Hand-over note after the visit to the garden-tool chain

They want a camera-guided robotic lawn mower for private gardens, for buyers who won't bury a boundary wire. Plan for 30,000 a year. The shelf price is to be about €600, so they need it ex works at €190.

What it must do:
- Cut 180 mm wide, and keep an 800 m² lawn cut within two ten-hour days.
- Run 1.5 hours on a charge. Their power budget is 18 V and a mean draw of 48 W.
- Let the owner set the cutting height without tools, from 25 mm or lower to 50 mm or higher, in steps of at most 12 mm.
- Climb 20 degrees, and not run away when it is stopped there.
- Notice when it touches an obstacle, and turn away.

Limits:
- At most 650 x 450 x 270 mm, to fit their garage and pass under garden benches.
- At most 10.5 kg, so that one person can carry it.
- It lives outdoors from spring to autumn. Protection is IP24, and in full sun the inside may reach 70 °C.

Safety follows IEC 60335-2-107. There must be a stop control on top that works however it is struck. The blades must stand still within 2 seconds of a stop or of the mower being lifted.

What it must work with:
- Their dock exists already. It gives 21 V, 2 A through two sprung contacts that press on the mower's right flank, 136 mm above the ground and 111 mm apart along the direction of travel.
- They sell a magnetic strip that is laid round flower beds. The mower must sense it and stay off.

Owners will change blades and battery themselves, with a screwdriver and a hex key. The chain's workshops do all other repairs, and they asked that the electronics can be reached without cutting or unsoldering a lead.

## Design

## What the lawn and the slope ask

**Speed.** At 0.35 m/s a 180 mm cut covers 0.18 × 0.35 × 3600 = 227 m²/h, or 340 m² a charge. If overlap and turns waste half, 800 m² takes 4.7 charges. Each costs 1.5 h of mowing and at least 4 Ah / 2 A = 2 h in the dock, so 16.5 h or more.

**Energy.** 48 W × 1.5 h = 72 Wh, which is an 18 V, 4 Ah pack. Age eats into that, and the charging diode keeps the 21 V dock from filling it. Before release the pack must get 3 Ah cells of the same size, for 18 × 6 = 108 Wh, or 86 Wh when worn to 80%; they cost more, and above 100 Wh the pack ships under stricter rules. A run still draws 4 Ah, so the charging time above stands.

**Climbing.** At 10.5 kg, 20 degrees and a rolling resistance of 0.1, the pull is 103 × (0.342 + 0.094) = 45 N. On 220 mm wheels that is 2.5 N m each.

**Shocks.** I take three times the weight: 155 N on each rear wheel, or about 300 N on one front caster.

## Main choices

| Question | Taken | Rejected, and why |
|---|---|---|
| Steering | two driven rear wheels, two free casters | steered front axle: a third drive, and no turning on the spot |
| Body | sealed chassis under a loose shell | one sealed body: it can't give in a bump, so it needs a separate bumper all round |
| Blades | three small swinging blades | rigid bar, 180 x 20 x 2: 8.6 J at 3200 rpm, against 0.7 J in one 2.5 g blade |
| Blade drive | disc on the motor's shaft | belt: a second shaft and bearings for 0.18 N m that a 48 mm motor gives directly |
| Height | dial turned by hand | motor lift: another motor, driver and lead against the €190 |

## Fitting it between the wheels

The chassis tub is 220 mm wide at its rim. Each gearmotor is 113 mm long. Mounted in line with the wheels, 124 mm from the middle, the two leave 22 mm between them for their leads. The battery bay lies just behind the axle and opens downward. The cutter hangs 190 mm ahead of the axle, and the casters swivel 140 mm further forward. A swivelling caster wheel sweeps 55.5 mm about its stem and passes the blade guard by 4.7 mm.

## Wheels and casters

A 42 mm brushless gearmotor, 152:1, gives 3.2 N m rated and 6 N m peak against the 2.5 N m needed. The wheel sits straight on the gearbox shaft, 44 mm beyond the outer bearing, and the bearings are 16 mm apart. The outer one takes 155 × 60 / 16 = 580 N, against about 2.3 kN static for a 6001. The 12 mm shaft sees 155 × 44 / 170 mm³ = 40 MPa.

The casters have 20 mm of trail, and their bush centres are only 10 mm apart. A 300 N shock puts 300 × 20 / 10 = 600 N on each bush, or 9.4 MPa. When the nose is lifted, the stems drop 8 mm and take a magnet away from a Hall board. This is the lift sensor. A lift at the tail leaves the casters loaded; the tilt sensor must catch that, which is to be tested.

## Cutter and height

The blades pivot on a 131 mm circle and reach 90 mm from the axis. At 3200 rpm each pulls on its screw with 0.0025 × 0.072 × 335² = 20 N. The motor's 0.18 N m is 60 W. A guard surrounds the disc, with combs at the sides, 5.5 mm clear of a swung blade.

The motor sits in a cup that rises in a six-start thread of 60 mm lead. Each 60 degree click of the dial gives 10 mm, so five settings run from 20 to 60 mm. A single 10 mm thread would need four turns. The cutter weighs about 9 N, which asks 9 × 60 / 2π = 86 N mm before friction. The thread climbs at 12 degrees, too steep to trust friction alone, so a steel leaf clicks into notches. Leaf and friction together must hold the setting, which is to be tested.

The drum's short threads lie 135 mm above the ground. The cup's thread spans 90 to 139 mm at the lowest setting and 130 to 179 mm at the highest, so they engage at both ends. The acetal drum may grow 90 × 0.00011 × 50 = 0.5 mm in the sun, and it has 1 mm of end play.

## Stop, bump and eyes

A wide push cap can jam when struck at one end. I hinge it behind as a lever, over two closed switches. Two springs of 0.6 N/mm lift it: 2 × 0.6 × 6.1 = 7 N at rest, and 2 × 0.6 × 8.6 = 10 N when pressed. The switches add to that. Each switch breaks its own relay circuit, and a broken lead stops the mower too.

The shell stands on four rubber buffers, and a magnet on it moves past a sensor. Ribs stop it after 2.5 mm, before the cover reaches the dial at 4 mm. The camera looks 30 degrees down over the nose. The strip sensors stand about 57 mm from the casters' magnets. The larger bump magnet is nearer, at 52 mm; its field there must be worked out, and the magnet moved or made smaller if it hides the strip.

## Materials and moulds at 30,000 a year

| Pieces | Material | Process | What it asks |
|---|---|---|---|
| Shell, top cover, stop surround, pod, charging rail | ABS | injection moulding | draft; slides for side openings |
| Stop cap, dial, wheel covers | ASA | injection moulding | even walls |
| Tub, lid, hatch, blade guard, caster caps | PP-GF30 | injection moulding | ribs, cored bosses |
| Cup, guide, drum cap, disc, forks, motor mounts | PA6-GF30 | injection moulding | threads broken by flats |
| Height drum | acetal | injection moulding | short threads that free the core |
| Wheels; tyres | PP; TPE | moulded; overmoulded | drive wheels part under the tyre, caster wheels at the crown |
| Gaskets | EPDM foam | die cutting | flat rings |
| Electrodes, caster stems and pins | stainless 304 | cold heading | round, small heads |
| Blades | stainless 420 | blanked, hardened, ground | flat |
| Detent leaf | spring steel 301 | stamping | open bends |
| Charging plates | brass, nickel plated | blanking | flat |
| Disc hub | aluminium 6061 | turning | two chuckings |

Cost decides the skin. ASA holds its colour better but is dearer, so only the red stop cap and the turquoise dial and wheel covers get it, and the large black pieces are ABS. Sun also makes ABS brittle, so they need a UV-stabilised grade, proved by weathering and impact tests. Motors, pack, camera, computer, switches, seals and fasteners are bought.

## Leads, assembly and repair

The blade motor's lead leaves through a 290 degree slot in the drum's cap, which turns 240 degrees. Five plugs join the shell's leads to sealed sockets in the chassis lid, and their loops let the shell rise 210 mm.

The cutter, guide and drum go into the tub first, then boards, drives, casters and battery. The lid, dial and wheels follow. The finished shell is plugged in, lowered and screwed from below. Owners reach the blades and the four hatch screws from underneath.

## Check against the brief

| Target | Verdict |
|---|---|
| 180 mm cut | met: 2 × 90 mm |
| 800 m² in two days | to be tested; 16.5 h worked out |
| 1.5 h at 18 V, 48 W | not met with 4 Ah: 72 Wh leaves no reserve, and the dock can't fill it; to be tested with 6 Ah and the brakes' draw |
| Cutting height | met: 20 to 60 mm in 10 mm steps, no tools; that it holds its setting in rough going is to be tested |
| Climb 20 degrees | torque met, 3.2 against 2.5 N m; grip to be tested |
| Not run away on a slope | not met: shorted motor windings let it creep |
| Obstacle sensing | to be tested |
| No boundary wire | to be tested; camera, vision computer and satellite receiver are there for it |
| Size | met: about 570 x 410 x 240 mm |
| Mass | 9.34 kg as drawn leaves 1.16 kg for the brakes, whose weight is still to be worked out |
| IP24; 70 °C | to be tested; the drum keeps 0.5 mm of play; lithium-ion cells usually stand only 60 °C in use and 45 °C on charge, so the pack needs hotter-rated cells or a cooler bay |
| IEC 60335-2-107, stop control, 2 s | to be tested |
| Dock | place met: 80 x 32 mm plates centred on both contacts; 21 V less the diode's drop can't fill the pack, so a low-drop transistor must replace the diode; how far the pack then fills is to be tested |
| Magnetic strip | to be tested |
| Blades, battery and electronics within reach | met for blades, battery and boards: screws and plugs only; the camera sits behind a glued front and is changed with its pod |
| 30,000 a year | moulded, headed and stamped pieces suit it; mould cycles and assembly time are to be worked out |
| €190 | not costed, which must be done before release; the hand dial, direct blade drive and ABS skin serve it, while the larger cells and the brakes add to it |

Weak spots I accept:
- About 110 mm stays uncut beside a wall, a little more on the dock side.
- The caster bushes stand close together.
- The blade motor is enclosed and must be turned down in heavy grass; how hot it gets with 70 °C inside must still be worked out.
- The dial has no pointer of its own; only its screw window lines up with the height marks.

One I don't accept: there is no friction brake, and a mower that creeps downhill can hurt someone. Before release both driven wheels must get a brake that holds without power and acts on the wheel itself, as the 22 mm between the motors is taken by their leads. The model doesn't have these changes yet: it still has the 4 Ah pack, the charging diode and no brakes.

design.py (build123d, millimetres) builds the pieces and their assembly, and ends with product, the parts list, where each made piece names the folder of its shop programs. Its other words: bodies: what moves as one, the first standing still; joins: how the copies of a body hold; joints: a tree, each at 0 in the pose drawn; stops: copies that meet at the end of a range; couples: gears, screws, belts and cables; followers: pushed along until they touch; rolls: how it runs on the floor; springs: their two ends; cables: drawn only; order: each copy with the way it comes from, and how far; show: about six seconds of the product at work; along: threaded on before the wire is fixed; bends: pressed aside as the other moves; limbs: a latch, tab or flap that bends as part of its piece; yearly: how many are made in a year; spec: the ratings, loads, sizes and flows of such a product; drives: what moves each axis; tools: tool points with their payload. Part 1 of 4:

FILE: design.py
"""Camera-guided robotic lawn mower, 570 x 400 x 240, 180 cut. The nose points to -x; the origin lies under the rear axle."""
import functools
import math
from bisect import bisect

from build123d import *


def oblong(length, width, r, x=0.0, y=0.0):
    """The corners (x, y, radius) of a rounded rectangle."""
    return [(x + a * length / 2, y + b * width / 2, r) for a, b in ((-1, -1), (1, -1), (1, 1), (-1, 1))]


DRAFT, SLIGHT = (math.tan(math.radians(angle)) for angle in (1, 0.55))  # mould draft on walls; on ribs, bosses and bores
SEAM = 0.4  # half the gap between two skin pieces
COVE, LID_COVE = 1.2, 1.8  # inside corners of the mouldings, about half a wall

# Shell. Plans are the right half, nose first; the left is its mirror image.
SKIN = 3.5
BODY_Z = 100  # height of BODY_PLAN: x, y, the wall's lean inward and its rake toward the tail in degrees
BODY_PLAN = [(-408, 0, 6, 0), (-405, 50, 6, 0), (-392, 99, 6, 0), (-367, 140, 4, 0), (-328, 162, 2, 0), (-260, 168, 2, 0), (-195, 168, 6, 0), (-160, 169, 6, 2), (-141, 176, 5, 5),
             (-127, 189, 4, 7), (-108, 196, 3, 7), (-75, 198, 2, 4), (-20, 198, 2, 0), (40, 198, 2, -2), (90, 197, 2, -7), (114, 194, 3, -9), (126, 182, 3, -9), (128, 158, 3, -5),
             (130, 128, 3, -1), (138, 88, 3, 0), (143, 42, 3, 0), (144, 0, 3, 0)]
SKIRT_PLAN = [(-419, 0), (-416, 52), (-402, 105), (-375, 149), (-333, 173), (-260, 182), (-190, 184), (-120, 184), (-50, 180), (20, 130), (45, 0)]
SKIRT_Z, SKIRT_RISE, SKIRT_END, SKIRT_LEAN = 80, 0.06, -116, 2
LEDGE_IN, LEDGE_UP = 22, 17
FLUTE_STEPS, FLUTE_W, FLUTE_DEEP, FLUTE_END = 108, 2.4, 0.6, -145  # the fine ribbing of the ledge
SHOULDER_R, LEDGE_R, PLATEAU_R = 7, 3, 4
DECK_LINE = [(-470, 92), (-408, 135), (-371, 162), (-331, 177), (-250, 189), (-190, 196), (-120, 204), (-50, 209), (0, 210), (50, 208), (95, 200), (122, 190), (140, 174), (200, 110)]  # x, z
DECK_CROWN = [(0, 0), (60, 0), (100, 2), (130, 6), (160, 17), (230, 46)]  # y, drop
DECK_SWEEP = [(-500, -21), (-380, -21), (-220, 0), (30, 0), (110, 12), (220, 12)]  # x, how far forward the contours run at the seam's width
ARCH_R, ARCH_FROM, ARCH_TO, ARCH_TANGENT, ARCH_BLEND = 129, 85, 165, 100, 16
WINDOW_R, WINDOW_CORNER, SILL_Z, SILL_Y, WINDOW_IN = 123, 5, 171, 188, 168
BROW = [(196, 167), (180, 240)]  # y, z: the arch leans in above the guard
RIM_LINE = [(-233, 48), (-209, 30), (-72, 30), (128, 104)]  # x, z of the lower edge
TAIL_LINE = [(92, 75), (126, 104)]  # y, z of the tail's lower edge
SCOOP_FLOOR = [(-333, 150, 163), (-266, 161, 122), (-165, 171, 122)]  # three corners of the sunk flank
SCOOP_BEVEL = (-12, 11, -15)
COVER_PLAN = [(-376, 0, 500), (-364, 125, 58), (-205, 128, 5), (-190, 143, 5), (-134, 143, 5), (-123, 130, 5), (115, 130, 30), (133, 0, 400)]  # x, y, corner radius
OPENING_PLAN = [(-368, 0, 500), (-357, 118, 52), (112, 122, 26), (129, 0, 400)]  # inner edge of the ledge under the cover
STRUT_X, STRUT_W, SPRUE_HOLE = -132, 22, 8  # the sprue lands on the strut and is drilled out
COVER_SCREWS, CUP_DEEP = [(-353, 68), (-290, 116), (-100, 118), (68, 118)], 15
MOUNTS, MOUNT_D, MOUNT_H = [(-250, 139), (105, 108)], 20, 20  # rubber buffers that let the shell give in a bump
BUMP_AT, BUMP_Z = (-387, 0), 98  # magnet of the bump sensor
BUMP_TRAVEL, BUMP_RIB_T, NOSE_RIB_YS, EAR_R = 2.5, 2.2, (22, 55), 11  # ribs land on the tub's flange and ears before the cover reaches the dial
SHELL_CLIPS, COVER_CLIP, CLIP_DROP, P_CLIP_BORE, P_CLIP_T, P_CLIP_REACH = [(-150, 134), (STRUT_X, 60)], (0, 60), 15, 4.2, 1, 8  # they hold the charge and keypad leads

# Top cover and stop surround
PLATEAU_PLAN = [(-319, 0), (-316, 28), (-303, 52), (-275, 64), (-215, 69), (-150, 73), (-85, 77), (-25, 79), (15, 77), (46, 66), (63, 38), (68, 0)]
PLATEAU_LINE = [(-380, 178), (-318, 190), (-272, 198), (-190, 208), (-120, 216), (-50, 219), (10, 219), (70, 215), (130, 207)]
PLATEAU_CROWN = [(0, 0), (40, 0), (60, 1), (80, 3), (130, 11)]
PLATEAU_BEVEL = 0.85  # outward for each mm down
SURROUND_X, TONGUE_W, TONGUE_END, TONGUE_T = -25, 62, 104, 2
STEP_PLAN, STEP_Z, STEP_BEVEL = [(104, 0, 150), (76, 82, 5), (150, 76, 5)], 189, 0.35
SURROUND_WALL, SURROUND_PAD, SURROUND_SCREWS = 2.4, 3.5, [(-14, 61), (50, 16)]
RECESS_D, RECESS_Z, RECESS_LIP, TICK_R, TICK_L = 84, 197, 1.6, 47, 6
MARKER_X, MARKER_L, MARKER_W, MARKER_T = -253, 39, 16, 1.8
MARKER_STEP, MARKER_LOW, MARKER_GROOVES, MARKER_PITCH = 12, 1.2, 5, 3
KEYPAD_X, KEYPAD_L, KEYPAD_W, KEYPAD_R, OVERLAY_T = -85, 70, 98, 3, 0.5
KEY, KEY_PITCH, KEY_X, LAMP_X, LAMP_D = 13.4, 17.5, -86, -108, 3.4
KEY_WINDOW, LAMP_WINDOW = (KEY + 0.6, KEY + 0.6, 2.8), LAMP_D + 0.6
KEYS = [(KEY_X + row * KEY_PITCH, k * KEY_PITCH) for row in (0, 1) for k in range(-2, 3)]
LAMPS = [(LAMP_X, (k - 1.5) * KEY_PITCH) for k in range(4)]
MAT_X, MAT_T, KEY_BOARD_Z, KEY_SWITCH_H = -86.5, 1.6, 205.4, 5.3
MAT_PLAN = oblong(59, 92, 4, MAT_X)
KEY_WEB, KEY_WEB_T, PIPE_L = 1.3, 0.5, 9
KEY_FOOT = KEY_BOARD_Z + MAT_T - KEY_WEB_T
KEY_BOARD_X, KEY_BOARD_L, KEY_BOARD_W = -79, 94, 118
KEY_BOARD_SCREWS = [(MAT_X - 34, 0), (MAT_X - 34, 34), (MAT_X, 50.5), (MAT_X + 34, 34), (MAT_X + 34, 0)]  # they squeeze the mat's rim all round

# Stop button: a lever, hinged behind, that opens two sealed switches
STOP_X, STOP_L, STOP_W, STOP_R, STOP_TOP, STOP_WALL = 15, 43, 95, 9, 232, 2.2
STOP_SEAT, STOP_HINGE_X, STOP_SWING, STOP_FLANGE, STOP_FLANGE_W, STOP_FRONT_GAP = 210.4, 56, 3.5, 1.5, 2.6, 0.8
STOP_ARM_YS, STOP_ARM_T, TRUNNION_D, TRUNNION_L, TRUNNION_PLAY = (32, 42), 3, 4, 6, 0.1
STOP_POSTS = [(STOP_X - STOP_L / 2, 36), (STOP_X + STOP_L / 2, 22)]
STOP_SWITCH_AT, STOP_SWITCH_Z, STOP_SWITCH_L, PLUNGER_D, PLUNGER_H, PLUNGER_TRAVEL = (8, 33), 205.6, 16, 5, 17, 4
SPRING_AT, SPRING_D, SPRING_WIRE, SPRING_COILS, SPRING_FREE, SPRING_L = (STOP_X, 14), 9, 0.7, 6, 25.5, STOP_TOP - STOP_WALL - STOP_SEAT

# Camera pod. The face leans forward; its frame has x across, y up the face and z out of it.
POD_WAIST, POD_LEAN, POD_FACE_H, POD_WALL, FRONT_T = (-386.5, 168), 30, 36, 2.2, 2
POD_BACK = [(-374, 213, 14), (-313, 160), (-313, 126), (-395, 126)]
POD_HALF, POD_SPREAD, POD_TAPER = 25, 0.16, 0.15  # half width at the waist, its gain toward the tail and its loss with height
TROUGH_LINE, TROUGH_W = [(-372, 213), (-363, 199), (-318, 160), (-300, 213)], 22
POD_SCREW, POD_FOOT, POD_PAD, POD_LIP, POD_SLOT = (20, -42), -17, 5.6, 2.7, oblong(28, 20, 6, -351)
LENS_UP, WINDOW_D, GLASS_T, BEZEL_D, BEZEL_H = 20, 18, 1, 23, 1
CAMERA_BACK, CAMERA_SCREW, LENS_D = 12, 10.5, 11  # an O-ring round the lens closes the room behind the glass
ELECTRODES, ELECTRODE_Z, ELECTRODE_D, ELECTRODE_L, PILOT_LAMP_AT, PILOT_LAMP_Z = [(-5.5, 1.5), (5.5, 1.5)], -42, 3, 13, (0, -12), -41.2
RECEPTACLE_GRIP, RECEPTACLE_L = 6, 11  # crimped on the lead, and pushed onto the electrode's tail

# Charging rail on the right guard
RAIL_SIDE, RAIL_Y, RAIL_WALL = [(-150, 112, 4), (120, 112, 5), (110, 160, 5), (-138, 160, 4)], 204, 2.2
RAIL_PLAN = [(-156, 150), (-156, 172), (-106, RAIL_Y, 20), (100, RAIL_Y, 12), (126, 188), (126, 150)]
PLATE_XS, PLATE_Z, PLATE_L, PLATE_W, PLATE_R, PLATE_T, PAD_Y, STUD_X = (-55, 56), 136, 80, 32, 8, 1, 206, 26
STUD_HOLE, RAIL_SEAT_Y, RAIL_BOSS_YS, RAIL_CABLE, RAIL_CABLE_D = 3, 191.2, (196.9, 196.4), (-132, 136), 13  # the lead's plug passes the hole

# Thread-forming screws: boss, cored hole and clearance hole
BOSS, PILOT, CLEAR = {2.2: 5, 2.9: 6.2, 3.5: 7.4, 4.2: 8.6}, {2.2: 1.75, 2.9: 2.3, 3.5: 2.8, 4.2: 3.35}, {2.2: 2.5, 2.9: 3.3, 3.5: 3.9, 4.2: 4.7}

# O-rings: the cord, and the depth and width of its groove
CORD, GLAND, GLAND_W = 2, 1.5, 2.7

# Chassis tub and lid
TUB_NOSE, TUB_TAIL, TUB_HALF, FLOOR_Z, RIM_Z, TUB_WALL, FLANGE_W, TUB_DRAFT = -362, 90, 110, 82, 140, 3.5, 13, 0.026
TUB_PLAN = [(TUB_NOSE, -TUB_HALF, 40), (TUB_TAIL, -TUB_HALF, 35), (TUB_TAIL, TUB_HALF, 35), (TUB_NOSE, TUB_HALF, 40)]
FLOOR_TOP = FLOOR_Z + TUB_WALL
LID_SCREWS = [(TUB_NOSE - 7.5, 32), *((x, TUB_HALF + 7.5) for x in (-310, -215, -130, -48, 48)), (TUB_TAIL + 7.5, 45)]
GASKET_T, GASKET_EDGES, LID_Z, LID_WALL = 3, (2.2, 0.2 - TUB_WALL), RIM_Z + 2, 3.5  # a soft foam gasket stays squeezed between the screws; its edges count from the tub's outer face
PANEL_PLAN, PANEL_Z, DOME_D, DOME_Z, HUMP_PLAN = oblong(360, 180, 25, -108), 157, 140, 192, oblong(70, 46, 12, -127)
LID_SOCKETS = {"camera": (-302, -20, LID_Z), "pod": (-302, 20, LID_Z), **{name: (x, y, PANEL_Z - LID_WALL) for name, x, y in (("keypad", -45, 15), ("stop", -45, -25), ("charge", -70, 45))}}
LID_SOCKET_H, LID_SOCKET_BACK, SOCKET_FLANGE_D, SOCKET_ORING_D, PLUG_D, PLUG_L, PLUG_THREAD = 10, 9, 19, 12, 11, 16, 5  # M8 circular connectors, IEC 61076-2-104
PANEL_THREAD, PANEL_HOLE, PANEL_NUT = 10, 10.3, (16, 5)  # M10 x 0.75 on the lid's sockets and on the stop switches
FENCE_XS, FENCE_Y, FENCE_Z = (-112, 45), 84, 190  # keeps the leads' loops from the wheels
VENT_HOLE, VENT_AT = 10, (-76, 72)  # the vent lies over the buzzer
BAY_X, BAY_L, BAY_W, BAY_Z, BAY_WALL = 42, 82, 126, 40, 2.8
BAY_PLAN, HATCH_SCREWS = oblong(BAY_L, BAY_W, 7, BAY_X), [(BAY_X + s * 25, BAY_W / 2 + 12.5) for s in (-1, 1)]
HATCH_GASKET_T, HATCH_GAP, HATCH_T, HATCH_LIP, BATTERY, PAD_T = 4, 2.6, 3, 14, (76, 120, 40), 3  # a soft foam gasket and a deep lip keep the long sides shut
INLET_AT, INLET_PLAN, INLET_FOOT, INLET_Z, INLET_TOP, INLET_SCREW, INLET_PITCH = (66, -40), oblong(20, 12, 3), 73, 93, 99, 11.5, 5  # the socket that the pack slides onto
HATCH_GASKET, PAD_SIZE = ((BAY_L + 10, BAY_W + 10, 12), (BAY_L - 0.6, BAY_W - 0.6, 6.7)), (66, 56, 4)
SWITCH_AT, SWITCH_HOLE, SWITCH_PANEL, SWITCH_TAB, SWITCH_DEEP = (42, -90), (30.2, 22), 2, 5.5, 27  # the usual cut-out of a two-pole rocker, for a panel of 1.25 to 2

# Boards and modules
BOARD_T, BOARD_Z = 1.6, 94
MAIN_X, MAIN_L, MAIN_W = -75, 86, 200
MAIN_SCREWS = [(MAIN_X + a * 38, y) for a in (-1, 1) for y in (-95, 95)] + [(MAIN_X - 38, -28), (MAIN_X + 38, 0), (MAIN_X - 38, 28)]
SENSOR_X, SENSOR_L, SENSOR_W, SENSOR_SCREW, STRIP_SENSOR_Y = -345, 20, 92, 40, 30  # the strip sensors stand well away from the casters' magnets
HALL_L, HALL_W, HALL_SCREW = 40, 22, 16
VISION_X, VISION_L, VISION_W, VISION_SCREWS = -296, 58, 72, [(a * 25, b * 32) for a in (-1, 1) for b in (-1, 1)]
SOCKETS = {"battery": (-40, -79), "thermistor": (-50, -68), "stop": (-41, -56), "left motor": (-43, -39.5), "right motor": (-43, 10.5), "gnss": (-42, 58), "keypad": (-42, 76),
           "blade": (-108, 0), "vision": (-111, -46), "sensor": (-111, 52), "left lift": (-111, -62), "right lift": (-111, 72), "charge": (-101, -92)}
SENSOR_SOCKETS, HALL_SOCKET, KEY_SOCKET = {"pod": (SENSOR_X + 3, 14), "main": (SENSOR_X + 3, -15)}, (0, 7), (-44, 55)
GNSS_AT, GNSS_Z, GNSS_SCREW = (48, 20), 146, 18

# Wheel drives
AXLE_Z, WHEEL_Y, TYRE_W, TREAD_R, LUGS, RIM_R, COVER_R = 110, 163, 34, 100, 15, 93.5, 90
WHEEL_WEB, WEB_T, RIB_RING_D, HUB_IN, HUB_D, BEAD, COVER_SCOOPS, COVER_WALL, COVER_CROWN = 4, 3.5, 100, -26, 19, 0.6, 6, 2.5, 3
SWIRL_RS, SWIRL_BOW, SWIRL_RAMP, SWIRL_DEEP, SWIRL_TURN = (40, 61, 82), 6, 20, 1.6, 45  # the crescents in the cover
MOTOR_D, GEARBOX_L, WHEEL_MOTOR_L, GEAR_RATIO, GEARBOX_PCD, SHAFT_D, SHAFT_HEX = 42, 65, 48, 152, 36, 12, 10
OUTPUT_BEARING, OUTPUT_BEARING_ZS = (28, 8), (-9, -25)  # 6001
SEAT_Y, SEAT_SCREWS, MOTOR_FLANGE_T, ORING_D = 124, [(a * 27, b * 17) for a in (-1, 1) for b in (-1, 1)], 4, 45
FLANGE_SIZE, PILOT_DEEP = (66, 53, 9), 2.2
SADDLE_Y, CLAMP_X, CLAMP_Z, CLAMP_W = 45, 28, AXLE_Z - 1, 12

# Casters
CASTER_AT, TRAIL, CASTER_R, CASTER_W, CASTER_DROP = (-330, 80), 20, 35, 36, 8
STEM_D, STEM_FOOT, STEM_TOP, COLLAR_T, BUSH_D, BUSH_L, BUSH_FLANGE, TOWER_Z, TOWER_D = 8, 75, 119, 1.5, 12, 8, 1.5, 106, 17
WELL_D, BUSH_Z, LIFT_MAGNET = 19, FLOOR_Z + 6, (4, 2)  # the lower bush sits in a well, which lifts the fork's roof 5 clear of the tread
STEM_CLIP, PIN_CLIP, CLIP_T, CLIP_PLAY = 7, 5, {7: 0.9, 5: 0.7}, 0.05  # grooves for DIN 6799 clips
STEM_Z = BUSH_Z - BUSH_FLANGE  # the collar's bearing face
FORK_TOP, FORK_GAP, FORK_WALL, PIN_D, CASTER_CAP_Z, CAP_FOOT_Z = 79, 20.5, 4, 6, 124, 108
GLAND_FOOT = 101.5  # of the O-ring's seat between tower and cap
LEAD_IN, LEAD_IN_L, LEAD_IN_R, CAP_LAND = 18, 1.8, 0.5, 0.7  # the tower's top and the cap's mouth ease the ring's 0.5 of squeeze in, as ISO 3601-2 asks
CAP_MOUTH_Z = GLAND_FOOT - CAP_LAND - LEAD_IN_L

# Height dial, drum and guide
CUTTER_X, CUT_HEIGHT, CUT_RANGE, SETTINGS, DIAL_STEP = -190, 40, (20, 60), 5, 60
LEAD, STARTS, ROOT_R, CREST_R, THREAD_PLAY = 60, 6, 43, 46.5, 0.25
THREAD_Z, THREAD_TURN = 135, 24  # the drum's thread lies in the middle of the cup's, so that it pulls as well as lifts at every height
DIAL_SWING = DIAL_STEP * (SETTINGS - 1) / 2
DIAL_D, DIAL_FOOT, DIAL_TOP, DIAL_WALL, DIAL_LOBES, DIAL_SCOOP_Z, DIAL_SCREW_Z = 76, 198, 220, 2.2, 4, 208, 207
GUIDE_Z, GUIDE_T, GUIDE_TOP, GUIDE_POST_Z, GUIDE_EARS, GUIDE_EAR_R, WIPER_H = 87, 2.5, 99, 158, (20, 160, 230, 310), 64, 4
DRUM_FOOT, DRUM_TOP, DRUM_BORE_R, DRUM_R, DRUM_EAR_R, DRUM_EAR_Z, DRUM_EARS = GUIDE_Z + GUIDE_T, 180, 47, 51, 57, 174, (30, 150, 270)
CAP_T, SPINDLE_D, SPINDLE_HEX, SPINDLE_TOP, SEAL_BOSS_D, SPOKE = 2.5, 20, 16, 214, 35.4, 35
CAP_COLLAR, DRUM_END_PLAY = 1.5, 1  # the drum turns freely between the guide's floor and the lid's bearing, warm or cold
LEAF_RELIEF, LEAF_MARGIN = 2, 5
LEAF_T, LEAF_W, LEAF_Y, LEAF_BEND_R, LEAF_NOSE, LEAF_ROOT, LEAF_SCREWS, NOTCH_R = 0.6, 12, 55, 2.4, 40, (-54, -32), [(-49, 64), (-37, 64)], 52.2

# Cutter; heights count from the blades' underside
CUP_D, CUP_WALL, CUP_FOOT, CUP_FLOOR, CUP_STEP, CUP_TOP, CUP_FLAT, CUP_KEY = 70, 2.5, 20, 3, 70.5, 119, 36, 4  # all above CUP_STEP
BLADE_MOTOR_D, BLADE_MOTOR_L, BLADE_MOTOR_PCD, BLADE_SHAFT_D, MOTOR_ORING_D, GUARD_SCREW_R, GUARD_PILOT = 48, 52, 30, 8, 38, 28.5, 7.5
GUARD_R, GUARD_WALL, GUARD_HEM, COMB_TEETH, COMB_STEP, COMB_FOOT, COMB_W, COMB_RIB_R = 101, 3, 3, 10, 8.5, -8, 4, 96.5
THREAD_TIP = 1  # the least thickness at which a start of the cup's thread ends
GUARD_BORE, SPIGOT_H = 46, 2  # the guard is centred on the cup
HUB_FOOT, HUB_FLANGE, HUB_TOP, HUB_FLANGE_D, HUB_BOSS_D, HUB_PILOT_D, HUB_PILOT_L, HUB_PCD, SET_SCREW_Z = 6, 12, 19.5, 42, 20, 14, 2.5, 31, 15.7
HUB_BREAK, HUB_WASHER, HUB_SCREW_L = 0.5, (4.3, 12, 1), 12  # a screw in the shaft's end clamps the hub to its shoulder, and the cut's drag tightens it
DISC_R, DISC_T, DISC_FOOT, PIVOT_R, PIVOT_D, PIVOT_L = 76, 2.8, 1.6, 65.5, 6, 1
BLADE_L, BLADE_W, BLADE_T, BLADE_HOLE, BLADE_HEEL, BLADE_BEVEL = 35, 18, 0.6, 6.3, 11, 20


def along(table, at, soft=18):
    """The value at a place in a table of (place, value), with its corners eased over soft to each side."""
    places = [p for p, _ in table]

    def straight(u):
        k = min(max(bisect(places, u), 1), len(table) - 1)
        (a, va), (b, vb) = table[k - 1], table[k]
        return va + (vb - va) * (u - a) / (b - a)
    return sum((7 - abs(k)) * straight(at + soft * k / 6) for k in range(-6, 7)) / 49


def tan(degrees):
    return math.tan(math.radians(degrees))


def polar(r, degrees, x=0.0, y=0.0):
    return x + r * math.cos(math.radians(degrees)), y + r * math.sin(math.radians(degrees))


def both(half):
    """A whole plan from its right half."""
    return list(half) + [(p[0], -p[1], *p[2:]) for p in reversed(half) if p[1]]


def outline(plan, grow=0.0, z=0.0):
    """The closed outline through corners (x, y, radius), grown outward, at height z."""
    spots = [Vector(p[0], p[1], z) for p in plan]
    way = math.copysign(1, sum(a.X * b.Y - b.X * a.Y for a, b in zip(spots, spots[1:] + spots[:1])))
    corners = []
    for k, p in enumerate(spots):
        a, b = (p - spots[k - 1]).normalized(), (spots[(k + 1) % len(spots)] - p).normalized()
        turn = math.atan2(a.cross(b).Z, a.dot(b))
        p += Vector(a.Y + b.Y, -a.X - b.X).normalized() * (way * grow / math.cos(turn / 2))
        r = max(plan[k][2] + grow * way * math.copysign(1, turn), 0.3) if plan[k][2:] and plan[k][2] else 0
        run = r * abs(math.tan(turn / 2))
        corners.append((p - a * run, p + (b - a).normalized() * (r / math.cos(turn / 2) - r), p + b * run, r))
    edges = []
    for k, (start, middle, end, r) in enumerate(corners):
        if r:
            edges.append(Edge.make_three_point_arc(start, middle, end))
        edges.append(Edge.make_line(end, corners[(k + 1) % len(corners)][0]))
    return Wire(edges)


def prism(plan, z0, z1, grow=0.0, draft=0.0):
    """A plan raised from z0 to z1; it narrows by draft for each mm on the way."""
    if not draft:
        return Solid.extrude(Face(outline(plan, grow, z0)), (0, 0, z1 - z0))
    return Solid.make_loft([outline(plan, grow, z0), outline(plan, grow - draft * abs(z1 - z0), z1)], ruled=True)


def peg(d, z0, z1, at=(0, 0), draft=DRAFT):
    """A round boss or hole, d across at z0, that narrows by draft toward z1."""
    base, length = Plane((at[0], at[1], z0), z_dir=(0, 0, z1 - z0)), abs(z1 - z0)
    return Solid.make_cone(d / 2, d / 2 - draft * length, length, base) if draft else Solid.make_cylinder(d / 2, length, base)


def rod(d, z0, z1, at=(0, 0)):
    return peg(d, z0, z1, at, 0)


def peg_y(d, y0, y1, at=(0, 0), draft=DRAFT):
    return Plane.XZ * peg(d, -y0, -y1, at, draft)


def peg_x(d, x0, x1, at=(0, 0), draft=DRAFT):
    return Plane.YZ * peg(d, x0, x1, at, draft)


def boss(screw, z0, z1, at):
    """A boss for a thread-forming screw, from the wall at z0 to its face at z1."""
    return peg(BOSS[screw], z1, z0, at, -SLIGHT)


def pilot(screw, z0, z1, at):
    """Its cored hole, from the boss's face at z0."""
    return peg(PILOT[screw], z0, z1, at, SLIGHT)


def o_ring_groove(bore, z):
    """The groove of a face seal, from z upward."""
    inner = bore + CORD - GLAND_W
    return rod(inner + 2 * GLAND_W, z, z + GLAND) - rod(inner, z, z + GLAND)


def block(x0, x1, y0, y1, z0, z1):
    return Solid.make_box(abs(x1 - x0), abs(y1 - y0), abs(z1 - z0), Plane((min(x0, x1), min(y0, y1), min(z0, z1))))


def rib(a, b, t, z0, z1):
    """A drafted rib from a to b in plan, t thick at z0."""
    n = Vector(b[1] - a[1], a[0] - b[0]).normalized() * (t / 2)
    return prism([(p[0] + s * n.X, p[1] + s * n.Y) for p, s in ((a, 1), (b, 1), (b, -1), (a, -1))], z0, z1, 0, SLIGHT)


def section(profile):
    """The sketch of a turned shape, from (radius, z) or (radius, z, corner radius)."""
    return Plane.XZ * Face(outline(profile))


def across(profile, y0, y1):
    """A side profile (x, z) drawn from y0 to y1."""
    return Plane.XZ * prism(profile, -y0, -y1)


def lengthwise(profile, x0, x1):
    """A cross profile (y, z) drawn from x0 to x1."""
    return Plane.YZ * prism(profile, x0, x1)


def cut(*tools):
    add(list(tools), mode=Mode.SUBTRACT)


def join(*features):
    add(list(features))


def pair(shape):
    return [shape, shape.mirror(Plane.XZ)]


def edges_at(shape, z):
    return [e for e in shape.edges() if all(abs((e @ u).Z - z) < 0.001 for u in (0, 0.5, 1))]


def round_at(solid, z, r):
    """The solid with its edges at height z rounded."""
    return solid.fillet(r, edges_at(solid, z))


def rooted(wall, plate, z, r):
    """A wall joined to the face of a plate at height z, with a fillet round its root."""
    whole, rim = wall.fuse(plate), edges_at(plate, z)
    return whole.fillet(r, [e for e in edges_at(whole, z) if min(edge.distance_to(e @ 0.5) for edge in rim) > 0.01])


def stations(half, count):
    """Evenly spaced places along the right half of a flowing plan, from the tail: the point, the outward way, and the plan's further values there."""
    plan = both(half)[::-1]
    plan = plan[len(half) - 2:] + plan[:len(half) - 2]
    line = Edge.make_spline([Vector(p[0], p[1]) for p in plan], periodic=True)
    marks = [0, *(line.param_at_point((p[0], p[1], 0)) for p in plan[1:]), 1]
    tables = [list(zip(marks, values)) for values in list(zip(*plan, plan[0]))[2:]]
    return [(line @ u, (line % u).cross(Vector(0, 0, 1)), *(along(table, u, 0.012) for table in tables)) for u in (k / count / 2 for k in range(count + 1))]


def ring(points):
    """The closed line through the points of its right half."""
    right = [Vector(p.X, p.Y * (0 < k < len(points) - 1), p.Z) for k, p in enumerate(points)]
    left = [Vector(p.X, -p.Y, p.Z) for p in reversed(right)]
    return Wire([Edge.make_spline(half, [(0, half[1].Y, 0), (0, -half[-2].Y, 0)], parameters=list(range(len(half))), scale=False) for half in (right, left)])


def level(points, z):
    return ring([Vector(p.X, p.Y, z) for p in points])


def sunk_z(surface, depth, x, y):
    dx, dy = (surface(x + 2, y) - surface(x - 2, y)) / 4, (surface(x, y + 2) - surface(x, y - 2)) / 4
    return surface(x, y) - depth * math.sqrt(1 + dx * dx + dy * dy)


def shouldered(lines, surface, depth, r, floor=None):
    """A wall of straight lines (foot, way up, outward way) that rounds over by r into a surface, and runs on through it."""
    rows = []
    for foot, up, out in lines:
        height = lambda p: sunk_z(surface, depth, p.X, p.Y)
        corner = foot
        for _ in range(12):
            corner += up * ((height(corner) - corner.Z) * 0.8 / up.Z)
        climb = math.atan((height(corner - out * r) - corner.Z) / r) + 0.24
        corner -= up * (r / 12)
        a, b = corner - up * r, corner + (Vector(0, 0, math.sin(climb)) - out * math.cos(climb)) * r
        rows.append([foot, *(a * (1 - t) ** 2 + corner * (2 * t * (1 - t)) + b * t * t for t in (0, 0.25, 0.5, 0.75, 1))])
    feet, *arc = zip(*rows)
    lower = ([level(feet, floor)] if floor else []) + [ring(feet), ring(arc[0])]
    upper = [ring(arc[-1]), level(arc[-1], 260)]
    faces = [*Shell.make_loft(lower, ruled=True).faces(), *Shell.make_loft([ring(points) for points in arc]).faces(), *Shell.make_loft(upper, ruled=True).faces()]
    return Solid(Shell([Face(lower[0]), *faces, Face(upper[1])]))


def under(surface, depth, xs, ys):
    """All that lies depth or more under a surface z(x, y)."""
    wires = []
    for x in xs:
        top = [Vector(x, y, sunk_z(surface, depth, x, y)) for y in ys]
        feet = [top[-1], Vector(x, ys[-1], -depth), Vector(x, ys[0], -depth), top[0]]
        wires.append(Wire([Edge.make_spline(top, parameters=list(ys)), *(Edge.make_line(a, b) for a, b in zip(feet, feet[1:]))]))
    return Solid.make_loft(wires)


# ---- The skin: every outer piece is cut from these bodies; depth is how far inside the outer face they lie

def deck_z(x, y):
    """The deck, which swells into an arch over each wheel."""
    deck = along(DECK_LINE, x + along(DECK_SWEEP, x, 40) * (y / 130) ** 2) - along(DECK_CROWN, abs(y), 25)
    reach = min(abs(x), ARCH_TANGENT)
    rise = math.sqrt(ARCH_R ** 2 - reach ** 2)
    over = AXLE_Z + rise - (abs(x) - reach) * reach / rise - deck
    share = min(max((abs(y) - ARCH_FROM) / (ARCH_TO - ARCH_FROM), 0), 1)
    return deck + share * share * (3 - 2 * share) * ARCH_BLEND / 2 * math.log1p(math.exp(2 * over / ARCH_BLEND))


def plateau_z(x, y):
    return along(PLATEAU_LINE, x, 40) - along(PLATEAU_CROWN, abs(y), 20)


@functools.cache
def deck(depth):
    return under(deck_z, depth, range(-440, 161, 20), range(-220, 221, 20))


@functools.cache
def plateau_top(depth):
    return under(plateau_z, depth, range(-360, 121, 40), range(-120, 121, 24))


@functools.cache
def plateau(depth):
    """The raised middle of the top, with its bevelled flank."""
    up = lambda out: (Vector(0, 0, 1) - out * PLATEAU_BEVEL).normalized()
    lines = [(p + out * (17 * PLATEAU_BEVEL - depth * math.hypot(1, PLATEAU_BEVEL)) + Vector(0, 0, plateau_z(p.X, p.Y) - 17), up(out), out) for p, out in stations(PLATEAU_PLAN, 28)]
    return (shouldered(lines, plateau_z, depth, PLATEAU_R - depth / 3, 150 - depth) & plateau_top(depth)).solid()


def tail_step(depth):
    """The step that is sunk into the cover's tail."""
    return prism(both(STEP_PLAN), STEP_Z - depth, STEP_Z + 24, depth * 0.7, -STEP_BEVEL)


def scoop(depth):
    """The sunk flank behind the right shoulder, with its slanting facet."""
    a, b, c = (Vector(p) + Vector(0, -1.04, -0.2) * depth for p in SCOOP_FLOOR)
    up = (a - b) + (c - b) * ((b.X - a.X) / (c.X - b.X))
    return Solid.extrude(Face(Wire.make_polygon([a + (a - b) * 0.4, b, c, c + up * 1.8])), Vector(SCOOP_BEVEL) * 1.4)


@functools.cache
def walls(depth):
    lines = []
    for p, out, lean, rake in stations(BODY_PLAN, 56):
        up = Vector(tan(rake), 0, 1) - out * tan(lean)
        lines.append((p - out * depth + Vector(0, 0, BODY_Z) + up * (18 - depth - BODY_Z), up.normalized(), out))
    return shouldered(lines, deck_z, depth, SHOULDER_R - depth * 0.8)


def skirt(depth):
    """The bumper: an upright band whose ledge climbs to the nose wall."""
    plan = [(p - out * depth, out, SKIRT_Z + (p.X - SKIRT_PLAN[0][0]) * SKIRT_RISE - depth / 2) for p, out in stations(SKIRT_PLAN, 24)]
    r, climb = LEDGE_R - depth / 2, math.atan2(LEDGE_UP, LEDGE_IN)
    rings = [level([p + out * ((z - 20) * tan(SKIRT_LEAN)) for p, out, z in plan], 20 - depth)]
    for inward, up in ((-r * tan(SKIRT_LEAN), -r), (r * 0.2, -r * 0.1), (r * math.cos(climb), r * math.sin(climb)), (LEDGE_IN, LEDGE_UP)):
        rings.append(ring([p - out * inward + Vector(0, 0, z + up) for p, out, z in plan]))
    rings.append(level([p - out * (LEDGE_IN + 4) for p, out, z in plan], 135))
    return Solid.make_loft(rings, ruled=True) & block(-440, SKIRT_END - depth, -210, 210, 0, 128 - depth)


@functools.cache
def hull(depth):
    """Nose, flanks, wheel guards, deck and bumper skirt as one solid."""
    (y0, z0), (y1, z1) = BROW
    brow = lengthwise([(y0 - depth - (y1 - y0) / 2, z0 - (z1 - z0) / 2), (y1 - depth + (y1 - y0) / 5, z1 + (z1 - z0) / 5), (220, z1 + 20), (220, z0 - 40)], -135, 135)
    return (walls(depth) & deck(depth)).cut(*pair(scoop(depth))).cut(*pair(brow)).fuse(skirt(depth)).solid()


def below_rim(lift=0.0):
    """All that lies under the shell's lower edge."""
    (x0, z0), (x1, z1), (x2, _), (x3, z3) = RIM_LINE
    (y4, z4), (y5, z5) = TAIL_LINE
    side = across([(-520, -60), (-520, z0), *RIM_LINE, (230, z3), (230, -60)], -290, 290)
    tail = lengthwise([(-y4, z4), (y4, z4), (y5 + (y5 - y4) / 4, z5 + (z5 - z4) / 4), (-y5 - (y5 - y4) / 4, z5 + (z5 - z4) / 4)], 0, 240)
    return Pos(0, 0, lift) * (side - tail)


def wheel_window():
    def edge(y):
        grow = (y - WINDOW_IN) * SLIGHT
        segment = (Face(Wire.make_circle(WINDOW_R + grow)) & block(-130, 130, SILL_Z - AXLE_Z - grow, 130, -1, 1)).face()
        corners = [v for v in segment.vertices() if v.Y < SILL_Z - AXLE_Z + 1]
        return Plane.XZ * Pos(0, AXLE_Z, -y) * segment.fillet_2d(WINDOW_CORNER, corners).outer_wire()
    return Solid.make_loft([edge(WINDOW_IN), edge(215)], ruled=True)


def ledge_flutes():
    """V-grooves that climb the bumper's ledge and end short of the nose wall."""
    wall, flutes = [p for p, *_ in stations(BODY_PLAN, 280)], []
    for p, out in stations(SKIRT_PLAN, 2 * FLUTE_STEPS)[1::2]:
        if p.X < FLUTE_END:
            foot, side = p + Vector(0, 0, SKIRT_Z + (p.X - SKIRT_PLAN[0][0]) * SKIRT_RISE), out.cross(Vector(0, 0, FLUTE_W))
            climb, width = Vector(0, 0, LEDGE_UP / LEDGE_IN) - out, min((p - q).length for q in wall)
            vee = Wire.make_polygon([foot - climb + offset for offset in (Vector(0, 0, -FLUTE_DEEP), side + Vector(0, 0, FLUTE_DEEP), Vector(0, 0, FLUTE_DEEP) - side)])
            flutes += pair(Solid.extrude(Face(vee), climb * (width - 1.5)))
    return flutes


def bump_ribs():
    """At nose, flanks and tail; each has a lead-in that centres the shell as it is lowered."""
    (flank_x, flank_y), (tail_x, tail_y) = MOUNTS
    nose, flank, tail, foot = TUB_NOSE - FLANGE_W - BUMP_TRAVEL, flank_y + EAR_R + BUMP_TRAVEL, tail_x + EAR_R + BUMP_TRAVEL, RIM_Z - 16
    blade = Pos(0, 0, RIM_Z) * prism(oblong(40, BUMP_RIB_T - 0.3, 0, 20), -16, 60, -16 * SLIGHT, -SLIGHT) - across([(-1, foot + 12), (6, foot - 1), (-1, foot - 1)], -3, 3)
    places = [*(Pos(nose, y) * Rot(0, 0, 180) for y in NOSE_RIB_YS), Pos(flank_x, flank) * Rot(0, 0, 90), Pos(tail, tail_y)]
    return [s for place in places for s in pair((place * blade - scoop(SKIN / 2)) & walls(SKIN / 2) & deck(SKIN / 2))]


def up_to(feature, surface, depth, at):
    """A boss or post, ended inside the wall whose outer face is that surface."""
    x, y = at
    normal = (surface(x - 3, y) - surface(x + 3, y), surface(x, y - 3) - surface(x, y + 3), 6)
    return feature.split(Plane((x, y, sunk_z(surface, depth, x, y)), z_dir=normal), keep=Keep.BOTTOM)


def slope_frame(x, length, sunk):
    """The plane that lies sunk under the plateau's middle, along a feature of that length."""
    rise = (plateau_z(x + length / 2, 0) - plateau_z(x - length / 2, 0)) / length
    return Plane((x, 0, plateau_z(x, 0) - sunk), x_dir=(1, 0, rise), z_dir=(-rise, 0, 1))


KEYPAD_FRAME, MARKER_FRAME = slope_frame(KEYPAD_X, KEYPAD_L, 1.2), slope_frame(MARKER_X, MARKER_L, 1.2)
POD_FRAME = Plane((POD_WAIST[0], 0, POD_WAIST[1]), x_dir=(0, -1, 0), z_dir=(-1, 0, -tan(POD_LEAN)))
STOP_FRAME = Plane((STOP_HINGE_X, 0, STOP_SEAT), x_dir=(1, 0, -tan(STOP_SWING)), z_dir=(tan(STOP_SWING), 0, 1))  # the cap's foot, which lies level when it is pressed
POD_BROW = POD_FRAME.from_local_coords((0, POD_FACE_H, 0))
POD_FACE = both([(0, POD_HALF, 2), (POD_FACE_H, POD_HALF + POD_SPREAD * (POD_BROW.X - POD_WAIST[0]) - POD_TAPER * (POD_BROW.Z - POD_WAIST[1]), 3)])
POD_FACE = [(y, x, r) for x, y, r in POD_FACE]


def cup_z(at):
    """Where a boss of the top cover stands in its cup of the shell."""
    return round(deck_z(*at)) - CUP_DEEP + 2


def pad_z(at):
    """Where a boss of the stop surround stands on the cover."""
    return round(deck_z(*at) + 0.6, 1)


def clip_z(at):
    """The face of a boss for a lead's clip."""
    return round(deck_z(*at)) - CLIP_DROP


def clip_boss(at, depth):
    return up_to(boss(2.9, deck_z(*at), clip_z(at), at), deck_z, depth, at) - pilot(2.9, clip_z(at), clip_z(at) + 8.5, at)


def shell_opening():
    """The hole under the top cover; a strut crosses it, and its ledge has an ear at each screw cup and at the rear posts."""
    strut = block(STRUT_X - STRUT_W / 2, STRUT_X + STRUT_W / 2, -150, 150, 100, 270)
    return prism(both(OPENING_PLAN), 110, 260).cut(strut, *(rod(22, 100, 270, at) for at in both(COVER_SCREWS + MOUNTS[1:])))


def stop_plan(ahead=0.0):
    return oblong(STOP_L + ahead, STOP_W, STOP_R, STOP_X - ahead / 2)


def over_stop_foot(solid, lift=0.0):
    return solid.split(STOP_FRAME.offset(lift), keep=Keep.TOP)


def trunnion_pad(length, z0, z1):
    """A pad over or under the stop cap's right trunnion."""
    return prism(oblong(length, TRUNNION_L - 0.6, 0.6, STOP_HINGE_X, STOP_ARM_YS[0] - TRUNNION_L / 2), z0, z1, 0, DRAFT)


def spring_seat(z0, z1, at):
    bore = SPRING_D - 2 * SPRING_WIRE - 0.4
    return peg(bore, z0, z1, at) - peg(bore - 3, z1, z0, at)


def rail_cable_hole():
    return peg_y(RAIL_CABLE_D, 160, 210, RAIL_CABLE, -SLIGHT)


# ---- Outer pieces

def make_shell():
    post_z = RIM_Z + MOUNT_H
    with BuildPart() as shell:
        add(hull(0))
        cut(hull(SKIN))
        cut(below_rim())
        join(*pair(prism([(-98, 195.4), (-90, SILL_Y), (90, SILL_Y), (98, 194.4)], SILL_Z - 2.4, SILL_Z + 2) & walls(SKIN / 2)))
        cut(*pair(wheel_window()))
        # ledge, screw cups and mounting posts under the top cover
        add((prism(both(COVER_PLAN), 120, 250, SKIN + SEAM) - shell_opening() - deck(2 * SKIN)) & deck(SKIN / 2))
        join(*(up_to(peg(11.4, post_z, 200, at, -SLIGHT), deck_z, SKIN / 2, at) for at in both(MOUNTS)), up_to(peg(13.4, BUMP_Z, 170, BUMP_AT, -SLIGHT), deck_z, SKIN * 0.6, BUMP_AT))
        join(*(up_to(peg(13.5, cup_z(at) - 2.5, deck_z(*at) + 3, at, -2 * DRAFT), deck_z, 1.5 * SKIN, at) for at in both(COVER_SCREWS)))
        join(*bump_ribs(), *(clip_boss(at, 1.5 * SKIN) for at in SHELL_CLIPS))
        cut(prism(both(COVER_PLAN), 130, 260, SEAM) - deck(SKIN + 0.2))
        cut(*(peg(8.6, cup_z(at), deck_z(*at) + 6, at, -DRAFT) for at in both(COVER_SCREWS)))
        cut(*(rod(CLEAR[3.5], cup_z(at) - 3, cup_z(at) + 1, at) for at in both(COVER_SCREWS)))
        cut(*(hole for at in both(MOUNTS) for hole in (rod(6, post_z, post_z + 10, at), up_to(peg(5.8, post_z, 200, at, SLIGHT), deck_z, SKIN * (1 if abs(at[1]) > 130 else 2), at))))
        cut(rod(10.1, BUMP_Z, BUMP_Z + 5, BUMP_AT), up_to(peg(9.6, BUMP_Z, 170, BUMP_AT, SLIGHT), deck_z, SKIN, BUMP_AT))
        # seats and holes for the charging rail
        join(*(prism(oblong(10, 3, 0, x, RAIL_SEAT_Y + 1.5), PLATE_Z - 6, SILL_Z - 1, -6 * SLIGHT, -SLIGHT) for x in PLATE_XS))
        cut(*(peg_y(CLEAR[3.5], 186, 210, (x, PLATE_Z), 0) for x in PLATE_XS), rail_cable_hole())
        cut(rod(SPRUE_HOLE, 180, 220, (STRUT_X, 0)))
        cut(*ledge_flutes())
    return shell.part


def plateau_part(depth, side, cove):
    """The plateau on one side of the cross seam; the corner inside its end wall is rounded."""
    part = (plateau(depth) & side).solid()
    end = part.faces().sort_by(lambda face: abs(face.center().X - SURROUND_X) + face.bounding_box().size.X)[0]
    return part.fillet(cove, end.edges().sort_by(Axis.Z)[1:]) if cove else part


def cover_body(depth, cove=0):
    """Deck and plateau, without the part that the stop surround supplies."""
    front = across([(-340, 140 - depth), (SURROUND_X - SEAM - depth + 2.5, 140 - depth), (SURROUND_X - SEAM - depth - 0.6, 230), (-340, 230)], -120, 120)
    return (deck(depth) + plateau_part(depth, front, cove)) - tail_step(depth)


def make_top_cover():
    centre = (CUTTER_X, 0)
    pod_pads = [(foot, tuple((foot * Pos(0, 0, -POD_PAD / 2)).position)[:2]) for foot in pod_screws()]
    switches, hinge = both([STOP_SWITCH_AT]), (STOP_HINGE_X, STOP_SEAT)
    with BuildPart() as cover:
        add(cover_body(0) & prism(both(COVER_PLAN), 130, 260, -SEAM))
        cut(cover_body(SKIN, SKIN / 2))
        # dial well, key frame and bosses
        frame = prism(MAT_PLAN, KEY_BOARD_Z + MAT_T - 0.35, 222, -0.3, -DRAFT) - prism(MAT_PLAN, 200, 225, -1.7, DRAFT)
        join(frame.split(KEYPAD_FRAME.offset(-1), keep=Keep.BOTTOM), up_to(peg(RECESS_D + 4.4, RECESS_Z, 220, centre, -DRAFT), plateau_z, SKIN * 0.65, centre))
        join(*(up_to(boss(2.9, 220, KEY_BOARD_Z, at), plateau_z, SKIN / 2, at) for at in both(KEY_BOARD_SCREWS)),
             *(up_to(boss(3.5, deck_z(*at) + 4, cup_z(at), at), deck_z, SKIN / 2, at) for at in both(COVER_SCREWS)))
        join(*(rod(8.6, pad_z(at) - 2.5, pad_z(at), at) for at in both(SURROUND_SCREWS)), *(rod(10, 160, 185, at) & foot * rod(16, -POD_PAD, 0) - foot * block(-9, 9, 4.6, 12, -2, 0) for foot, at in pod_pads))
        # seats of the stop button's springs and switches, its posts and the saddles of its hinge
        join(*(feature for at in both([SPRING_AT]) for feature in (rod(SPRING_D + 3, STOP_SEAT - 2, STOP_SEAT, at), spring_seat(STOP_SEAT, STOP_SEAT + 2, at))))
        join(*(rod(PANEL_NUT[0] + 3, STOP_SWITCH_Z, STOP_SEAT, at) for at in switches), *(rod(7, STOP_SEAT - 3, STOP_SEAT, at) for at in both(STOP_POSTS)), clip_boss(COVER_CLIP, SKIN / 2))
        seat = TRUNNION_D + 2 * TRUNNION_PLAY
        join(*pair(trunnion_pad(seat + 4.4, STOP_SEAT - 5.5, STOP_SEAT + 1).cut(peg_y(seat, 0, STOP_W, hinge, 0), block(hinge[0] - seat / 2, hinge[0] + seat / 2, 0, STOP_W, STOP_SEAT, STOP_TOP))))
        cut(peg(RECESS_D, RECESS_Z - 1, 225, centre, -DRAFT), prism(POD_SLOT, 150, 190))
        cut(slope_frame(CUTTER_X, RECESS_D, RECESS_LIP) * peg(RECESS_D - 1, -1, 4, draft=-1))
        cut(KEYPAD_FRAME * prism(oblong(KEYPAD_L, KEYPAD_W, KEYPAD_R), 0, 4, 0.3), MARKER_FRAME * prism(oblong(MARKER_L + 8, MARKER_W, 1.5, 4), 0, 4, 0.2))
        cut(*(prism(oblong(KEY, KEY, 2.5, *at), 205, 225, 0.4) for at in KEYS), *(rod(LAMP_WINDOW, 205, 225, at) for at in LAMPS))
        for k in range(SETTINGS):  # the ticks of the five cutting heights
            angle = k * DIAL_STEP - DIAL_SWING
            ends = [polar(r, angle, CUTTER_X) for r in (TICK_R, TICK_R + TICK_L)]
            cut(rib(*ends, 1.4, min(plateau_z(*at) for at in ends) - 0.5, 225))
        cut(*(pilot(3.5, cup_z(at), deck_z(*at) - 2.5, at) for at in both(COVER_SCREWS)), *(pilot(2.9, KEY_BOARD_Z, max(plateau_z(*at) - 2.5, KEY_BOARD_Z + 8.5), at) for at in both(KEY_BOARD_SCREWS)),
            *(peg(PANEL_HOLE, STOP_SWITCH_Z, STOP_SEAT, at, -SLIGHT) for at in switches),
            *(rod(d, 195, top, at) for at in both(SURROUND_SCREWS) for d, top in ((CLEAR[2.9], 220), (6.6, pad_z(at) - SURROUND_PAD))),
            *(prism(oblong(6.4, CLEAR[2.9], 1.6, *at), 160, 185) for _, at in pod_pads))
    return cover.part


def surround_body(depth, cove=0):
    rear = across([(SURROUND_X + SEAM + depth - 1.2, 170), (120, 170), (120, 230), (SURROUND_X + SEAM + depth + 0.8, 230)], -120, 120)
    return plateau_part(depth, rear, cove)

def make_stop_surround():
    tongue = oblong(TONGUE_END - 60, TONGUE_W, 3, (TONGUE_END + 60) / 2)
    with BuildPart() as surround:
        add(surround_body(0))
        add(prism(tongue, 185, 215) & deck(-TONGUE_T - 0.15))
        cut(surround_body(SURROUND_WALL, SURROUND_WALL / 2))
        cut(deck(-0.15))
        add(prism(oblong(2.2, TONGUE_W - 6, 0.5, TONGUE_END - 0.8), STEP_Z + 0.3, 205, 0, -DRAFT) & deck(-TONGUE_T / 2))
        x, z = TONGUE_END - 2, deck_z(TONGUE_END - 2, 0)  # a cove between the tongue and its foot
        add(across([(x - 3, z + 1.2), (x - 0.3, z - 0.2, COVE), (x + 0.3, z - 3), (x + 1, z - 3), (x + 1, z + 0.6)], 4 - TONGUE_W / 2, TONGUE_W / 2 - 4))
        # collar, keepers of the cap's trunnions, and bosses
        keeper = STOP_SEAT + TRUNNION_D / 2 + TRUNNION_PLAY
        join(up_to(over_stop_foot(prism(stop_plan(), STOP_SEAT, 222, STOP_FLANGE_W + 0.6), STOP_FLANGE), plateau_z, SURROUND_WALL * 0.65, (STOP_X, 0)), *pair(trunnion_pad(TRUNNION_D, keeper + 1.7, keeper)),
             *(up_to(boss(2.9, 222, pad_z(at), at), plateau_z, SURROUND_WALL * 0.6, at) for at in both(SURROUND_SCREWS)))
        cut(prism(stop_plan(STOP_FRONT_GAP), STOP_SEAT, 225, 0.4), *(pilot(2.9, pad_z(at), plateau_z(*at) - 1, at) for at in both(SURROUND_SCREWS)))
    return surround.part


def make_stop_cap():
    ceiling, reach, half = STOP_TOP - STOP_WALL, STOP_HINGE_X - STOP_X - STOP_L / 2, STOP_ARM_T / 2
    with BuildPart() as cap:
        add(over_stop_foot(prism(stop_plan(), STOP_SEAT, STOP_TOP, 0.2, DRAFT * 1.5)))
        fillet(cap.faces().sort_by(Axis.Z)[-1].edges(), 3.2)
        add(over_stop_foot(prism(stop_plan(), STOP_SEAT, STOP_TOP, STOP_FLANGE_W)).split(STOP_FRAME.offset(STOP_FLANGE), keep=Keep.BOTTOM))
        room = prism(stop_plan(), STOP_SEAT, ceiling, 0.2 - STOP_WALL, DRAFT * 1.5)
        cut(room.fillet(1, room.faces().sort_by(Axis.Z)[-1].edges()))
        # hinge arms with their trunnions, spring seats, and a cross of ribs on each switch
        join(*pair(STOP_FRAME * across([(-reach - 1.6, 0), (-reach - 1.6, half), (0, half), (0, -half), (1 - reach, -half)], *STOP_ARM_YS)))
        join(*pair(peg_y(TRUNNION_D, STOP_ARM_YS[0] - TRUNNION_L, STOP_ARM_YS[1], (STOP_HINGE_X, STOP_SEAT), 0)), *(spring_seat(ceiling, ceiling - 2.5, at) for at in both([SPRING_AT])))
        for x, y in both([STOP_SWITCH_AT]):
            join(*(rib((x - a, y - b), (x + a, y + b), 1.6, ceiling, STOP_SWITCH_Z + PLUNGER_H) for a, b in ((5, 0), (0, 5))))
    return cap.part


def make_stop_spring():
    with BuildPart() as spring:
        with BuildSketch():
            Circle(SPRING_D / 2)
            Circle(SPRING_D / 2 - SPRING_WIRE, mode=Mode.SUBTRACT)
        extrude(amount=SPRING_L)
    return spring.part


def make_height_marker():
    with BuildPart() as marker:
        with BuildSketch():
            RectangleRounded(MARKER_L, MARKER_W, 1.5)
        extrude(amount=MARKER_T)
        chamfer(marker.faces().sort_by(Axis.Z)[-1].edges(), 0.3)
        step = MARKER_L / 2 - MARKER_STEP
        cut(across([(step, MARKER_T + 0.2), (step + 1, MARKER_LOW), (MARKER_L, MARKER_LOW), (MARKER_L, MARKER_T + 0.2)], -MARKER_W, MARKER_W))
        with Locations(*((step - (k + 1) * MARKER_PITCH, 0, MARKER_T) for k in range(MARKER_GROOVES))):
            cut(across([(-0.8, 0.1), (0, -0.4), (0.8, 0.1)], -MARKER_W, MARKER_W))
    return marker.part


def on_keypad(spots):
    return [((x - KEYPAD_X) / KEYPAD_FRAME.x_dir.X, y) for x, y in spots]


def make_keypad_overlay():
    with BuildPart() as overlay:
        with BuildSketch():
            RectangleRounded(KEYPAD_L, KEYPAD_W, KEYPAD_R)
            with Locations(*on_keypad(KEYS)):
                RectangleRounded(*KEY_WINDOW, mode=Mode.SUBTRACT)
            with Locations(*on_keypad(LAMPS)):
                Circle(LAMP_WINDOW / 2, mode=Mode.SUBTRACT)
        extrude(amount=OVERLAY_T)
    return overlay.part


def make_key_mat():
    with BuildPart() as mat:
        add(prism(MAT_PLAN, KEY_BOARD_Z, KEY_BOARD_Z + MAT_T))
        for at in KEYS:
            top = plateau_z(at[0], 0) + 0.6
            plan = oblong(KEY, KEY, 2.5, *at)
            key = prism(plan, KEY_FOOT, top, 0.1, SLIGHT)
            add(key.fillet(0.6, key.faces().sort_by(Axis.Z)[-1].edges()))
            # the thin web that the key sinks on, and its plunger
            cut(prism(plan, KEY_BOARD_Z, KEY_FOOT, KEY_WEB))
            cut(prism(plan, KEY_FOOT, top - 2, -1.3, SLIGHT) - peg(4, top, KEY_BOARD_Z + KEY_SWITCH_H, at))
        for at in LAMPS:  # sleeves for the light pipes
            add(peg(6.4, KEY_BOARD_Z, KEY_BOARD_Z + 3.8, at))
            cut(rod(LAMP_D - 0.4, KEY_BOARD_Z, KEY_BOARD_Z + 3.8, at))
    return mat.part


def dial_body(depth):
    """Four lobes with a scoop between each two."""
    r, top = DIAL_D / 2 - depth, DIAL_TOP - depth
    solid = Solid.revolve(section([(0, DIAL_FOOT - depth), (r, DIAL_FOOT - depth), (r - 0.6, top - 3), (r - 4.5, top - 0.6), (r - 14, top), (0, top)]), 360, Axis.Z)
    scoops = [peg(40 + 2 * depth, DIAL_SCOOP_Z - depth, DIAL_TOP + 2, polar(47, (k + 0.5) * 360 / DIAL_LOBES), -0.2) for k in range(DIAL_LOBES)]
    return solid.cut(*scoops)


def hexagon(flats):
    return [polar(flats / math.sqrt(3), 30 + 60 * k) for k in range(6)]


def dial_room():
    room = dial_body(DIAL_WALL)
    ledges = [e for e in edges_at(room, DIAL_SCOOP_Z - DIAL_WALL) if e.radius > DIAL_D / 2 - 2 * DIAL_WALL]
    return room.fillet(DIAL_WALL / 2, [*ledges, *room.edges().filter_by(GeomType.BSPLINE)])


def make_height_dial():
    ceiling = DIAL_TOP - DIAL_WALL
    with BuildPart() as dial:
        add(dial_body(0))
        cut(dial_room())
        # socket for the drum's spindle, and a ring that lands on the lid when the dial is leant on
        add(peg(SEAL_BOSS_D, DIAL_FOOT, DIAL_TOP - 1, draft=-DRAFT) - peg(SEAL_BOSS_D - 3, DIAL_FOOT, DIAL_TOP - 1))
        add(prism(hexagon(SPINDLE_HEX + 5), DIAL_FOOT, DIAL_TOP - 1, 0, -SLIGHT))
        cut(prism(hexagon(SPINDLE_HEX + 0.2), DIAL_FOOT, ceiling, 0, SLIGHT))
        fillet([e for e in edges_at(dial.part, ceiling) if math.hypot((e @ 0.5).X, (e @ 0.5).Y) < SEAL_BOSS_D / 2 + 1], DIAL_WALL / 2)
        cut(lengthwise(oblong(7, 7, 0.8, 0, DIAL_SCREW_Z), SPINDLE_HEX / 2 + 2.5, DIAL_D / 2 + 1), peg_x(CLEAR[2.9], 6, 14, (0, DIAL_SCREW_Z), 0))  # screw from the rear
    return dial.part


def pod_sides(solid, depth):
    """Trims the pod to its two leaning side faces."""
    for side in (1, -1):
        solid = solid.split(Plane((POD_WAIST[0], side * (POD_HALF - depth), POD_WAIST[1]), z_dir=(-POD_SPREAD, side, POD_TAPER)), keep=Keep.BOTTOM)
    return solid


def trough(depth):
    solid = across([(x - depth * 0.7, z - depth * 0.72) for x, z in TROUGH_LINE], -30, 30)
    return solid & lengthwise([(s * (TROUGH_W / 2 + depth + (z - 190) * 0.06), z) for s, z in ((1, 150), (1, 220), (-1, 220), (-1, 150))], -380, -290)


def pod_body(depth):
    return pod_sides(Plane.XZ * prism([POD_WAIST, (POD_BROW.X + depth / 4, POD_BROW.Z), *POD_BACK], -50, 50, -depth), depth)


def pod_room():
    """Its corners are rounded, but for those beside the mouth."""
    room = pod_body(POD_WALL)
    room = room.fillet(POD_WALL / 2, [e for e in room.edges() if abs(e.center().Y) > 10 and POD_FRAME.to_local_coords(e.center()).Z < -2 * POD_WALL and e.center().Z > 135])
    return room - trough(POD_WALL)


def pod_mouth():
    """The opening behind the pod's front."""
    return POD_FRAME * prism(POD_FACE, 1, -POD_WALL - 1, 0.02 - POD_LIP, DRAFT)


def pod_holes():
    return [POD_FRAME * rod(d, ELECTRODE_Z + 6, ELECTRODE_Z - 8, at) for d, at in (*((ELECTRODE_D - 0.05, at) for at in ELECTRODES), (3.1, PILOT_LAMP_AT))]


def pod_screws():
    """The foot of each screw boss; z runs up the boss, along the pod's face."""
    return [POD_FRAME.location * Pos(s * POD_SCREW[0], POD_FOOT, POD_SCREW[1]) * Rot(-90, 0, 0) for s in (-1, 1)]


def make_camera_pod():
    with BuildPart() as pod:
        add(pod_body(0))
        fillet([e for e in pod.edges() if abs(e.center().Y) > 10 and e.center().Z > 186 and e.center().X > POD_BROW.X + 10], 2.5)
        cut(trough(0))
        cut(pod_room(), pod_mouth())
        cut(deck(-0.15))
        join(*(POD_FRAME * peg(6.6, ELECTRODE_Z, ELECTRODE_Z + 2.6, at, -DRAFT) for at in ELECTRODES))
        join(*(foot * boss(2.9, 34, 0, (0, 0)) & pod_body(POD_WALL / 2) for foot in pod_screws()))
        cut(*pod_holes(), *(foot * pilot(2.9, 0, 17, (0, 0)) for foot in pod_screws()))
    return pod.part


def make_pod_front():
    lens = (0, LENS_UP)
    with BuildPart() as front:
        add(prism(POD_FACE, 0, FRONT_T))
        chamfer(front.faces().sort_by(Axis.Z)[-1].edges(), 0.6)
        add(peg(BEZEL_D, FRONT_T, FRONT_T + BEZEL_H, lens, 0.5) - peg(WINDOW_D + 0.2, FRONT_T, FRONT_T + BEZEL_H, lens, -0.8))
        # spigot and camera bosses
        add(prism(POD_FACE, 0, -2, -POD_LIP - 0.1, DRAFT) - prism(POD_FACE, 0, -2, -POD_LIP - 1.4))
        join(*(boss(2.2, 0, -CAMERA_BACK, (x, LENS_UP)) for x in (-CAMERA_SCREW, CAMERA_SCREW)))
        cut(rod(WINDOW_D + 0.2, FRONT_T - GLASS_T, FRONT_T, lens), rod(LENS_D + 0.3, -1, FRONT_T, lens))
        cut(*(pilot(2.2, -CAMERA_BACK, -0.5, (x, LENS_UP)) for x in (-CAMERA_SCREW, CAMERA_SCREW)))
    return front.part


ELECTRODE_PROFILE = [(0, -ELECTRODE_L), (ELECTRODE_D / 2 - 0.3, -ELECTRODE_L), (ELECTRODE_D / 2, 0.5 - ELECTRODE_L), (ELECTRODE_D / 2, 0), (3, 0), (3, 1.2), (2.5, 2), (1.5, 2.5), (0, 2.6)]
